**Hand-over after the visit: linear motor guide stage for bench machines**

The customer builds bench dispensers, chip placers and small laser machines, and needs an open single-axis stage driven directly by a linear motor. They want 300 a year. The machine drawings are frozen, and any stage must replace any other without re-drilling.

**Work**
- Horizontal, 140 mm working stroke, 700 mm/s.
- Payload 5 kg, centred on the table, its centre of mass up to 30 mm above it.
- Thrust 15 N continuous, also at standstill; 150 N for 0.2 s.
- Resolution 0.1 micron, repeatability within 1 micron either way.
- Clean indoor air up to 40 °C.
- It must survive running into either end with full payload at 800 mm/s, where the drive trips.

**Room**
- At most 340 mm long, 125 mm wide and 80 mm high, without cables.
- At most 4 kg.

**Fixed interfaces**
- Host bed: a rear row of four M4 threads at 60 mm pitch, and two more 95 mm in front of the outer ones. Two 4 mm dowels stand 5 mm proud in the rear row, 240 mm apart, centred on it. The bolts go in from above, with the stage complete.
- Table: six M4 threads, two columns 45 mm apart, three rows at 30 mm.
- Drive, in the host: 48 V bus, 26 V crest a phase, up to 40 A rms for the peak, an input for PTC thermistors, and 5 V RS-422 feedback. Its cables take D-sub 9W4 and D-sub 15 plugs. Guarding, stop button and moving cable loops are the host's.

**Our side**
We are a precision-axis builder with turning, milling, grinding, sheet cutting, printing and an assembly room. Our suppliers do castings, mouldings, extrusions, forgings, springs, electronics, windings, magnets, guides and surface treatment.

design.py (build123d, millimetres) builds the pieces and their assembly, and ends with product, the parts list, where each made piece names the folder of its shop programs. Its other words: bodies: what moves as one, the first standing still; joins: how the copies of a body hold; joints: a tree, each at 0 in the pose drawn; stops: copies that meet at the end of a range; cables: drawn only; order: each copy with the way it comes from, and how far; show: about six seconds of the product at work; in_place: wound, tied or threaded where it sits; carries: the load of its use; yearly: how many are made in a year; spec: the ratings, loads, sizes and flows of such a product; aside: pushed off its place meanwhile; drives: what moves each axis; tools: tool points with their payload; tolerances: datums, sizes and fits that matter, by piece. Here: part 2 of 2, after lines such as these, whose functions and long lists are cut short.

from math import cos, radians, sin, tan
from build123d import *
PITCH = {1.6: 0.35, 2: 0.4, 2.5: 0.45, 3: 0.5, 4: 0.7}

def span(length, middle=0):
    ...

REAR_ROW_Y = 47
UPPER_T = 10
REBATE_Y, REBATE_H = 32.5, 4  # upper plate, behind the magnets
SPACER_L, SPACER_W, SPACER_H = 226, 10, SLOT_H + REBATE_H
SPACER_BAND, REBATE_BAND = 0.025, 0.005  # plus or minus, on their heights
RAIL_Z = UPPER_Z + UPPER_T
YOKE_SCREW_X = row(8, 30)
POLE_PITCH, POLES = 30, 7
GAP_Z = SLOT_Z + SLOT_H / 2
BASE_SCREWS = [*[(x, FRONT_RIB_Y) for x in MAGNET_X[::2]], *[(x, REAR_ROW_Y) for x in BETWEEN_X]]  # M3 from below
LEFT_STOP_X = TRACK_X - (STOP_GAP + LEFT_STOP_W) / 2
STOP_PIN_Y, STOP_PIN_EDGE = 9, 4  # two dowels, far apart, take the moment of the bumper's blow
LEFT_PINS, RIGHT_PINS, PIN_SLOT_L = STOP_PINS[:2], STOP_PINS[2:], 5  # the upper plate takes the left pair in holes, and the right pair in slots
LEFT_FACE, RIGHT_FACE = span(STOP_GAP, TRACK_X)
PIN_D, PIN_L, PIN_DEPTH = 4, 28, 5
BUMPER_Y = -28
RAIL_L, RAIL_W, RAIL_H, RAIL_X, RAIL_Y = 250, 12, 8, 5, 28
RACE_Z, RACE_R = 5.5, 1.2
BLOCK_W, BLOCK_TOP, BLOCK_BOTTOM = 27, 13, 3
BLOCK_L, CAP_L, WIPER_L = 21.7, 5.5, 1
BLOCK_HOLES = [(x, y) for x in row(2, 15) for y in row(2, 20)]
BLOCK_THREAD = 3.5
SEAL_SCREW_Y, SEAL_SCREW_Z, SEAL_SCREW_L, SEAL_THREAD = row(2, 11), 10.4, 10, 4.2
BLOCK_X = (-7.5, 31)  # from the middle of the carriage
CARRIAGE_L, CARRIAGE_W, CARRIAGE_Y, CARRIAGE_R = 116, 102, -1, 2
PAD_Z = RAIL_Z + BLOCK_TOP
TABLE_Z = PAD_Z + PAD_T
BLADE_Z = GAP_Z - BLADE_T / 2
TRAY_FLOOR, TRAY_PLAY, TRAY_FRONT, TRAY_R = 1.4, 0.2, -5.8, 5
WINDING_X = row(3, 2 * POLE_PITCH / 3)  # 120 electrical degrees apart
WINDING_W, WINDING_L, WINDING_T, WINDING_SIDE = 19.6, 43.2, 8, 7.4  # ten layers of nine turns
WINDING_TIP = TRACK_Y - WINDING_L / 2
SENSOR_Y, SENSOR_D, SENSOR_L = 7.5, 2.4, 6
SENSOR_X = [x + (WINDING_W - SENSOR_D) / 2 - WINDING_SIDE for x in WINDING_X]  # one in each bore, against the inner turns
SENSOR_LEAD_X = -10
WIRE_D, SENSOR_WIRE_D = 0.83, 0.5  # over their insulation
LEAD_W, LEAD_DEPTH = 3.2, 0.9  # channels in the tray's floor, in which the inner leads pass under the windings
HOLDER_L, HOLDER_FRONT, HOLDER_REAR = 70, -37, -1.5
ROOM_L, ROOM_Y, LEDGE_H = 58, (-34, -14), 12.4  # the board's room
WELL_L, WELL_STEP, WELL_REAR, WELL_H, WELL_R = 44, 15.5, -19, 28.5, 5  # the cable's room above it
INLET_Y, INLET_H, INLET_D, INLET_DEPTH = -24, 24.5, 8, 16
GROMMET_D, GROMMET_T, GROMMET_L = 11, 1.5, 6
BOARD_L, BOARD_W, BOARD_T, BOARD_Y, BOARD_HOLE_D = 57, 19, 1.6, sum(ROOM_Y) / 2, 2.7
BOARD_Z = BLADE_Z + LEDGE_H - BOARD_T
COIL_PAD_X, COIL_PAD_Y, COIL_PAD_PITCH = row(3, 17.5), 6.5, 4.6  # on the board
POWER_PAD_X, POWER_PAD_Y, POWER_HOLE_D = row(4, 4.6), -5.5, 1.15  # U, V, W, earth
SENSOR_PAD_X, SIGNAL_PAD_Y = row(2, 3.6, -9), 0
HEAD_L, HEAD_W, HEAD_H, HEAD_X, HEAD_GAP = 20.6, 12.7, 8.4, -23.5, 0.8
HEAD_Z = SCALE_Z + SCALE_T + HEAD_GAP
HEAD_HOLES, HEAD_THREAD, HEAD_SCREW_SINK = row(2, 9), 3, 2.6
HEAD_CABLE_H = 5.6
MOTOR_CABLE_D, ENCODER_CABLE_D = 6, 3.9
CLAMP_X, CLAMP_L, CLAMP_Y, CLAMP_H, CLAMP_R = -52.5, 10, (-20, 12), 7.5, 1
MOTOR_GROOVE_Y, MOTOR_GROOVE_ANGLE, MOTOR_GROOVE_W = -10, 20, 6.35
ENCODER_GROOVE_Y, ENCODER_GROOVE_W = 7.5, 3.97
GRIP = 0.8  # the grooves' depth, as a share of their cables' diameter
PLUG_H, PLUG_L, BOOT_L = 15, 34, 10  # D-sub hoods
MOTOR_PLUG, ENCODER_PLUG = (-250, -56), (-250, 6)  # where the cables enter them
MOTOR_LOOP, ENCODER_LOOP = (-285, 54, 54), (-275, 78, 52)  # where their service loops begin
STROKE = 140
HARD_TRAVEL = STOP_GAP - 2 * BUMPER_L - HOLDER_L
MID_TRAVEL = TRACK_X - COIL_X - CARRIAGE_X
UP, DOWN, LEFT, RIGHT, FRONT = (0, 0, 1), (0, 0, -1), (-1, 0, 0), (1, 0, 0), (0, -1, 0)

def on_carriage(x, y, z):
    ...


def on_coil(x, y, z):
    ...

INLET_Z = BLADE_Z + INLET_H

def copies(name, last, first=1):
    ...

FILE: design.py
def moving(point, way):
    return ["carriage", list(point), list(way)]


def wire(d, finish, *through):
    return {"d": d, "finish": finish, "through": list(through)}


def service_loop(start, plug):
    """A half circle of ten cable diameters' radius, down to the plug."""
    start, end = Vector(start), Vector(start[0], plug[1], PLUG_H / 2)
    across = end - start
    stations = [(start, Vector(LEFT) - 0.15 * across.normalized()), ((start + end + Vector(LEFT) * across.length) / 2, across), (end, RIGHT), ((*plug, PLUG_H / 2), RIGHT)]
    return [["frame", list(point), list(Vector(way).normalized())] for point, way in stations]


SLANT = (-cos(radians(MOTOR_GROOVE_ANGLE)), sin(radians(MOTOR_GROOVE_ANGLE)), 0)
MOTOR_CABLE_Z, ENCODER_CABLE_Z = PAD_Z - GRIP * MOTOR_CABLE_D / 2, PAD_Z - GRIP * ENCODER_CABLE_D / 2
JACKET_END = on_coil(-WELL_L / 2 + 2, INLET_Y, INLET_Z)
CHANNEL_Z, OUTER_LEAD_Z = BLADE_Z + TRAY_FLOOR - LEAD_DEPTH / 2, BLADE_Z + TRAY_FLOOR + WINDING_T / 4
CORE_D, PAIR_D = 1.35, 0.8  # 0.5 and 0.14 mm2 in ETFE; with braid and PUR jacket they lay up to 6 mm

motor_cable = wire(
    MOTOR_CABLE_D, "#2c2e31 rubber",
    moving(JACKET_END, LEFT), moving(on_coil(-HOLDER_L / 2 - GROMMET_T, INLET_Y, INLET_Z), LEFT),
    *[moving(on_carriage(CLAMP_X + dx, MOTOR_GROOVE_Y - dx * tan(radians(MOTOR_GROOVE_ANGLE)), MOTOR_CABLE_Z), SLANT) for dx in (CLAMP_L / 2, -CLAMP_L / 2)],
    *service_loop(MOTOR_LOOP, MOTOR_PLUG))
encoder_cable = wire(
    ENCODER_CABLE_D, "#2c2e31 rubber",
    moving(on_carriage(HEAD_X - HEAD_L / 2, ENCODER_GROOVE_Y, HEAD_Z + HEAD_CABLE_H), LEFT),
    *[moving(on_carriage(CLAMP_X + dx, ENCODER_GROOVE_Y, ENCODER_CABLE_Z), LEFT) for dx in (CLAMP_L / 2, -CLAMP_L / 2)],
    *service_loop(ENCODER_LOOP, ENCODER_PLUG))
CORE_PADS = [(x, POWER_PAD_Y, CORE_D, colour) for x, colour in zip(POWER_PAD_X, ("red", "white", "black", "green"))] + \
            [(x, SIGNAL_PAD_Y, PAIR_D, "yellow") for x in SENSOR_PAD_X]
cores = [wire(d, f"{colour} plastic", moving(JACKET_END, RIGHT), moving(on_coil(x, BOARD_Y + y, BOARD_Z + BOARD_T), DOWN)) for x, y, d, colour in CORE_PADS]


def to_board(x, z, pad):
    """Out of the former's front, and up to a pad of the board."""
    return moving(on_coil(x, ROOM_Y[1], z), FRONT), moving(on_coil(pad, BOARD_Y + COIL_PAD_Y, BOARD_Z), UP)


def in_channel(x, y, way):
    return moving(on_coil(x, y, CHANNEL_Z), way)


# A winding's inner lead leaves its bore through the channel under it, and the outer lead leaves its tip.
inner_leads = [wire(WIRE_D, "copper", in_channel(x - WIRE_D, WINDING_TIP + WINDING_SIDE, FRONT), *to_board(x - WIRE_D, CHANNEL_Z, pad - COIL_PAD_PITCH / 2))
               for x, pad in zip(WINDING_X, COIL_PAD_X)]
outer_leads = [wire(WIRE_D, "copper", moving(on_coil(x + WIRE_D, WINDING_TIP, OUTER_LEAD_Z), FRONT), *to_board(x + WIRE_D, OUTER_LEAD_Z, pad + COIL_PAD_PITCH / 2))
               for x, pad in zip(WINDING_X, COIL_PAD_X)]
# The thermistors are in series: two links join them, and a lead runs from each outer one.
LINK_Y, SENSOR_LEAD_Y = SENSOR_Y + SENSOR_WIRE_D, SENSOR_Y - SENSOR_WIRE_D
sensor_links = [wire(SENSOR_WIRE_D, "yellow plastic", in_channel(a + SENSOR_WIRE_D, LINK_Y, RIGHT), in_channel(b - SENSOR_WIRE_D, LINK_Y, RIGHT))
                for a, b in zip(SENSOR_X, SENSOR_X[1:])]
sensor_leads = [wire(SENSOR_WIRE_D, "yellow plastic", in_channel(bead, SENSOR_LEAD_Y, way), in_channel(x - way[0] * LEAD_W / 2, SENSOR_LEAD_Y, way),
                     in_channel(x, SENSOR_LEAD_Y - LEAD_W / 2, FRONT), *to_board(x, CHANNEL_Z, pad))
                for bead, way, x, pad in zip(SENSOR_X[::2], (RIGHT, LEFT), span(2 * SENSOR_WIRE_D, SENSOR_LEAD_X), SENSOR_PAD_X)]

GUIDE = "MGN12 linear guide, rail 250 with two preloaded MGN12C ball blocks"
GUIDE_PARTS = [*copies("Guide block", 2), *copies("Return cap", 4), *copies("Wiper", 4), *copies("Seal screw", 8)]
BLACK = "#1b1b1e anodised aluminium"
CLEAR_ANODISED = "#c3c3c1 anodised aluminium"
PLATED = "#d2cdb4 nickel"


def put(names, way, travel):
    return {"put": [names] if isinstance(names, str) else names, "from": list(way), "travel": travel}


def thread(d, mouth, depth, way=DOWN, male=False):
    return {"male": male, "d": d, "pitch": PITCH[d], "from": list(mouth), "to": [p + depth * w for p, w in zip(mouth, way)]}


product = {
    "name": "Linear motor guide stage, 140 mm stroke",
    "yearly": 300,
    "pieces": {
        "Base": {"folder": "base", "material": "aluminium 6063-T6", "finish": BLACK},
        # Both yoke plates come from stock near their size and are roughed on both sides, so they stay straight enough to grind flat.
        "Lower yoke": {"folder": "lower_yoke", "material": "mild steel S235", "finish": PLATED},
        "Upper yoke": {"folder": "upper_yoke", "material": "mild steel S235", "finish": PLATED},
        "Spacer": {"folder": "spacer", "material": "aluminium 6061-T6", "finish": CLEAR_ANODISED},
        "Left stop": {"folder": "left_stop", "material": "mild steel S235", "finish": PLATED},
        "Right stop": {"folder": "right_stop", "material": "mild steel S235", "finish": PLATED},
        "Left end plate": {"folder": "left_end_plate", "material": "aluminium 6061-T6", "finish": BLACK},
        "Right end plate": {"folder": "right_end_plate", "material": "aluminium 6061-T6", "finish": BLACK},
        "Front wall": {"folder": "front_wall", "material": "aluminium 5052-H32", "finish": BLACK},
        "Carriage": {"folder": "carriage", "material": "aluminium 6061-T6", "finish": CLEAR_ANODISED},
        "Coil holder": {"folder": "coil_holder", "material": "aluminium 6061-T6", "finish": BLACK},
        "Holder cover": {"folder": "holder_cover", "material": "aluminium 5052-H32", "finish": BLACK},
        "Coil former": {"folder": "coil_former", "material": "PPS-GF40", "finish": "black plastic"},
        "Coil board": {"folder": "coil_board", "material": "FR4", "finish": "green plastic"},
        "Head adapter": {"folder": "head_adapter", "material": "aluminium 6061-T6", "finish": BLACK},
        "Head shim": {"folder": "head_shim", "material": "stainless steel 304", "finish": "stainless steel"},
        "Cable clamp": {"folder": "cable_clamp", "material": "aluminium 6061-T6", "finish": BLACK},
        "Magnet": {"bought": "NdFeB block magnet N48H 26.5 x 30 x 5, nickel plated, for the linear motor's track", "finish": "nickel", "material": "NdFeB", "grams": 29.7},
        "Winding": {"bought": "linear motor winding, self-bonded air-core coil, 90 turns of 0.75 mm, class H, 0.30 ohm, 48 V", "finish": "copper", "material": "copper", "grams": 32},
        "Thermistor": {"bought": "PTC thermistor bead 120 C, one of a DIN 44082 triplet", "finish": "blue plastic", "grams": 0.1},
        "Potting": {"bought": "heat-conducting epoxy potting resin, class F", "finish": "black plastic", "material": "epoxy", "grams": 8},
        "Rail": {"bought": GUIDE, "finish": "stainless steel", "material": "hardened steel", "grams": 162},
        "Guide block": {"bought": GUIDE, "finish": "stainless steel", "material": "hardened steel", "grams": 30,
                        "threads": [thread(3, (x, y, BLOCK_TOP), BLOCK_THREAD) for x, y in BLOCK_HOLES] +
                                   [thread(1.6, (side * BLOCK_L / 2, y, SEAL_SCREW_Z), SEAL_THREAD, (-side, 0, 0)) for side in (-1, 1) for y in SEAL_SCREW_Y]},
        "Seal screw": {"bought": GUIDE, "finish": "stainless steel", "material": "stainless steel", "grams": 0.2, "threads": [thread(1.6, (0, 0, 0), SEAL_SCREW_L, male=True)]},
        "Return cap": {"bought": GUIDE, "finish": "green plastic", "material": "acetal (POM)", "grams": 1.5},
        "Wiper": {"bought": GUIDE, "finish": "red rubber", "material": "rubber NBR", "grams": 0.3},
        "Scale": {"bought": "glass encoder scale 240 x 8 x 1, 20 um pitch, with index and limit marks", "finish": "#9fa3a3 plastic", "material": "glass", "grams": 4.8},
        "Read head": {"bought": "miniature optical encoder read head, 5 V 0.3 W", "finish": "nickel", "grams": 4,
                      "threads": [thread(2, (x, 0, HEAD_H), HEAD_THREAD) for x in HEAD_HOLES]},
        "Bumper": {"bought": "conical rubber bumper 17 x 10, 80 Shore A, with steel washer moulded in, for M4", "finish": "black rubber", "material": "rubber NBR", "grams": 2.5},
        "Grommet": {"bought": "barbed rubber sleeve grommet 8 x 6", "finish": "black rubber", "material": "rubber NBR", "grams": 0.3},
        "Motor plug": {"bought": "D-sub 9W4 plug with hood, 40 A power contacts", "finish": "grey plastic", "grams": 28},
        "Encoder plug": {"bought": "D-sub 15 plug with hood and 0.1 um interpolator, 5 V", "finish": "grey plastic", "grams": 20},
        "Yoke pin": {"bought": "ISO2338 4x28", "finish": "stainless steel"},
        "Base pin": {"bought": "ISO2338 4x8", "finish": "stainless steel"},
        "Holder pin": {"bought": "ISO2338 3x10", "finish": "stainless steel"},
        "Blade pin": {"bought": "ISO2338 3x10", "finish": "stainless steel"},
        "Adapter pin": {"bought": "ISO2338 3x10", "finish": "stainless steel"},
        "Yoke screw": {"bought": "ISO4762 M4x30", "finish": "stainless steel"},
        "Coil screw": {"bought": "ISO4762 M4x12", "finish": "blackened steel"},
        "Rail screw": {"bought": "ISO4762 M3x8", "finish": "stainless steel"},
        "Block screw": {"bought": "ISO4762 M3x10", "finish": "stainless steel"},
        "Adapter screw": {"bought": "ISO4762 M3x12", "finish": "stainless steel"},
        "Head screw": {"bought": "ISO4762 M2x5", "finish": "stainless steel"},
        "Base screw": {"bought": "ISO10642 M3x12", "finish": "blackened steel"},
        "End screw": {"bought": "ISO10642 M3x10", "finish": "blackened steel"},
        "Bumper screw": {"bought": "ISO7380 M4x10", "finish": "stainless steel"},
        "Blade screw": {"bought": "ISO7380 M3x16", "finish": "stainless steel"},
        "Blade washer": {"bought": "ISO7089 M3", "finish": "stainless steel"},  # captive on its screw
        "Clamp screw": {"bought": "ISO7380 M3x12", "finish": "stainless steel"},
        "Wall screw": {"bought": "ISO7380 M2.5x6", "finish": "blackened steel"},
        "Board screw": {"bought": "ISO7380 M2.5x6", "finish": "stainless steel"},
        "Cover screw": {"bought": "ISO7380 M2.5x6", "finish": "stainless steel"},
    },
    "bodies": {
        "frame": [],
        "carriage": ["Carriage-1", *GUIDE_PARTS, *copies("Block screw", 8), "Coil holder-1", *copies("Coil screw", 3), *copies("Holder pin", 2),
                     "Coil former-1", *copies("Winding", 3), *copies("Thermistor", 3), "Potting-1", "Coil board-1", *copies("Board screw", 2),
                     *copies("Blade pin", 2), *copies("Blade screw", 4), *copies("Blade washer", 4), "Holder cover-1", *copies("Cover screw", 2), "Grommet-1",
                     "Read head-1", "Head adapter-1", "Head shim-1", *copies("Head screw", 2), *copies("Adapter pin", 2),
                     *copies("Adapter screw", 2), "Cable clamp-1", *copies("Clamp screw", 2)],
    },
    # Thread locker on every screw, and heat paste between former, holder and carriage, are not listed
    "joins": [
        *[[name, "Lower yoke-1", "glue"] for name in copies("Magnet", POLES)],
        *[[name, "Upper yoke-1", "glue"] for name in copies("Magnet", 2 * POLES, POLES + 1)],
        *[[name, "Lower yoke-1", "press"] for name in [*copies("Yoke pin", 4), *copies("Base pin", 2)]],
        *[[name, "Coil holder-1", "press"] for name in [*copies("Holder pin", 2), *copies("Blade pin", 2), "Grommet-1"]],
        *[[name, "Head adapter-1", "press"] for name in copies("Adapter pin", 2)],
        *[[name, "Coil former-1", "glue"] for name in [*copies("Winding", 3), "Potting-1"]],
        *[[name, "Potting-1", "glue"] for name in copies("Thermistor", 3)],
        ["Scale-1", "Upper yoke-1", "glue"],  # an elastic film, which lets the steel grow under the glass
    ],
    "joints": [{"name": "x", "type": "slide", "on": "frame", "moves": "carriage", "at": list(on_carriage(sum(BLOCK_X) / 2, RAIL_Y, RAIL_Z + RACE_Z)),
                "axis": [1, 0, 0], "range": list(span(HARD_TRAVEL, MID_TRAVEL))}],
    "stops": [{"joint": "x", "at": at, "between": ["Coil holder-1", name]} for at, name in zip(span(HARD_TRAVEL, MID_TRAVEL), copies("Bumper", 2))],
    # Direct drive in 0.59 T, 4.2 N/A when warm. 15 N for good: 3.6 A, 15 W, coil at 95 C in air of 40 C; held at standstill,
    #   one winding takes up to 10 W and comes to 115 C.
    # 150 N for 0.2 s: 36 A, the coil 9 K and the cable 5 K warmer, and 24 V of crest a phase at full speed, of the 26 V that the bus gives.
    "drives": [{"joint": "x", "by": ["Magnet-4", "Winding-2"], "rated": 15, "peak": 150, "speed": 700, "brake": False}],
    "tools": [{"on": "Carriage-1", "at": list(on_carriage(0, CARRIAGE_Y, TABLE_Z)), "payload_kg": 5}],
    "carries": [{"on": ["Carriage-1"], "newtons": 50}],
    # Motor rail: three phases from the host's servo drive, 48 V bus, 3.6 A rated and 36 A peak. Motor plug, motor cable (screened, 4 x 0.5 mm2
    #   and 2 x 0.14 mm2), coil board, three windings in star. The earth core reaches the holder through a pad under a board screw.
    #   The bus's fuse and the limit on the peak's duration are in the drive.
    # Thermistors: in series to the drive's PTC input by the pair in the motor cable; the drive trips when any winding passes 120 C.
    # Encoder rail: 5 V, 0.2 A from the drive's feedback port. Encoder plug, encoder cable, read head; A, B, index and limits return on RS-422 pairs.
    #   The drive cuts the phases on loss of these signals, at 1 mm of following error and at 800 mm/s, and finds the phase with rated current at most.
    # There is no brake and no guard. Guard and stop button belong to the host: the drive brakes, and then cuts the phases.
    "cables": [motor_cable, encoder_cable, *cores, *inner_leads, *outer_leads, *sensor_links, *sensor_leads],
    "order": [
        put("Base-1", UP, 30),
        {"group": "yoke", "steps": [
            put("Lower yoke-1", UP, 20), put([*copies("Yoke pin", 4), *copies("Base pin", 2)], UP, 20), put(copies("Magnet", POLES), UP, 20),
            put(["Spacer-1", "Left stop-1", "Right stop-1"], UP, 40),  # a matched set
            {"group": "upper row", "steps": [put("Upper yoke-1", UP, 20), put(copies("Magnet", 2 * POLES, POLES + 1), DOWN, 20)]},
            # Four stainless jack screws, M4 x 70 with dog points, stand up through the lower plate. They take the upper row 30 mm
            # above its seat, guide it, and let it down on to the dowels against 600 N of pull; they open the yoke the same way.
            put("@upper row", UP, 30), put(copies("Yoke screw", 10), UP, 45)]},
        put("@yoke", UP, 30), put(copies("Base screw", len(BASE_SCREWS)), DOWN, 25),
        put("Bumper-1", RIGHT, 20), put("Bumper screw-1", RIGHT, 30), put("Bumper-2", LEFT, 20), put("Bumper screw-2", LEFT, 30),
        put(["Rail-1", *GUIDE_PARTS], UP, 30), put([*copies("Rail screw", 3), *copies("Rail screw", 10, 8)], UP, 30),
        {**put(copies("Rail screw", 7, 4), UP, 30), "aside": {name: [90, 0, 0] for name in GUIDE_PARTS}}, put("Scale-1", UP, 20),
        {"group": "slide", "steps": [
            put("Carriage-1", UP, 20),
            {"group": "encoder", "steps": [put("Head adapter-1", UP, 20), put(copies("Adapter pin", 2), UP, 15), put("Read head-1", DOWN, 20),
                                           put(copies("Head screw", 2), UP, 15)]},
            put("Head shim-1", DOWN, 20), put("@encoder", DOWN, 25), put(copies("Adapter screw", 2), DOWN, 25),
            {"group": "forcer", "steps": [
                put("Coil holder-1", UP, 20), put(copies("Holder pin", 2), UP, 15), put(copies("Blade pin", 2), DOWN, 20), put("Grommet-1", LEFT, 15),
                put("Coil board-1", DOWN, 25), put(copies("Board screw", 2), DOWN, 25),
                {"group": "coil", "steps": [put("Coil former-1", UP, 20), put(copies("Thermistor", 3), UP, 20), put(copies("Winding", 3), UP, 20),
                                            {"put": ["Potting-1"], "in_place": "poured"}]},
                put("@coil", DOWN, 20), put(copies("Blade washer", 4), DOWN, 15), put(copies("Blade screw", 4), DOWN, 25),
                # The coil's leads are soldered now that it is fast.
                put("Holder cover-1", DOWN, 20), put(copies("Cover screw", 2), DOWN, 25)]},
            put("@forcer", DOWN, 25), put(copies("Coil screw", 3), UP, 35),
            put("Cable clamp-1", DOWN, 20), put(copies("Clamp screw", 2), DOWN, 25)]},
        put("@slide", FRONT, 120), put(copies("Block screw", 8), UP, 25),
        put("Left end plate-1", LEFT, 20), put(copies("End screw", 3), LEFT, 20),
        put("Right end plate-1", RIGHT, 20), put(copies("End screw", 6, 4), RIGHT, 20),
        put("Front wall-1", FRONT, 20), put(copies("Wall screw", 2), FRONT, 15),
        put(["Motor plug-1", "Encoder plug-1"], UP, 20),
    ],
    # The rail's bed is screwed down on spacer and stops at once. The anodised spacers are gauged into classes of 0.01,
    #   and each pair of stops is ground to its spacer's class, less the rebate, within 0.005.
    "tolerances": {
        "Spacer": {"general": "ISO 2768-mK", "datums": [[SPACER_L / 2 - 1, 0, 0], *[[x, 0, SPACER_H / 2] for x in (YOKE_SCREW_X[0], YOKE_SCREW_X[-1])]],
                   "features": [{"at": [SPACER_L / 2 - 1, 0, SPACER_H], "place": SPACER_BAND}]},
        "Upper yoke": {"general": "ISO 2768-mK", "datums": [[LEFT_STOP_X, STOP_PIN_Y, 0], [0, 0, UPPER_T / 2], [*LEFT_PINS[0], PIN_DEPTH / 2]],
                       "features": [{"at": [0, REAR_ROW_Y, REBATE_H], "place": REBATE_BAND}]},
    },
    "show": [{"move": {"x": MID_TRAVEL - STROKE / 2}, "seconds": 0.8}, {"move": {"x": MID_TRAVEL + STROKE / 2}, "seconds": 1.2},
             *[{"move": {"x": MID_TRAVEL + STROKE / 2 - k * STROKE / 4}, "seconds": 0.7} for k in range(1, 5)], {"move": {"x": 0}, "seconds": 0.9}],
    # The hardest blow that the drive's limits allow (full payload at 800 mm/s, with the peak force still on: 2.5 J) crushes a bumper
    #   by 4.4 mm, 0.4 short of its screw, with 1600 N. A run over the whole travel at rated force brings 2.2 J.
    "spec": {"grams": 3000, "volts": 48, "mates": [["Carriage-1", "M4"]],
             "loads": [{"on": name, "newtons": 1600, "way": list(way), "at": [x, BUMPER_Y, GAP_Z]}
                       for name, way, x in (("Left stop-1", LEFT, LEFT_FACE), ("Right stop-1", RIGHT, RIGHT_FACE))]},
}
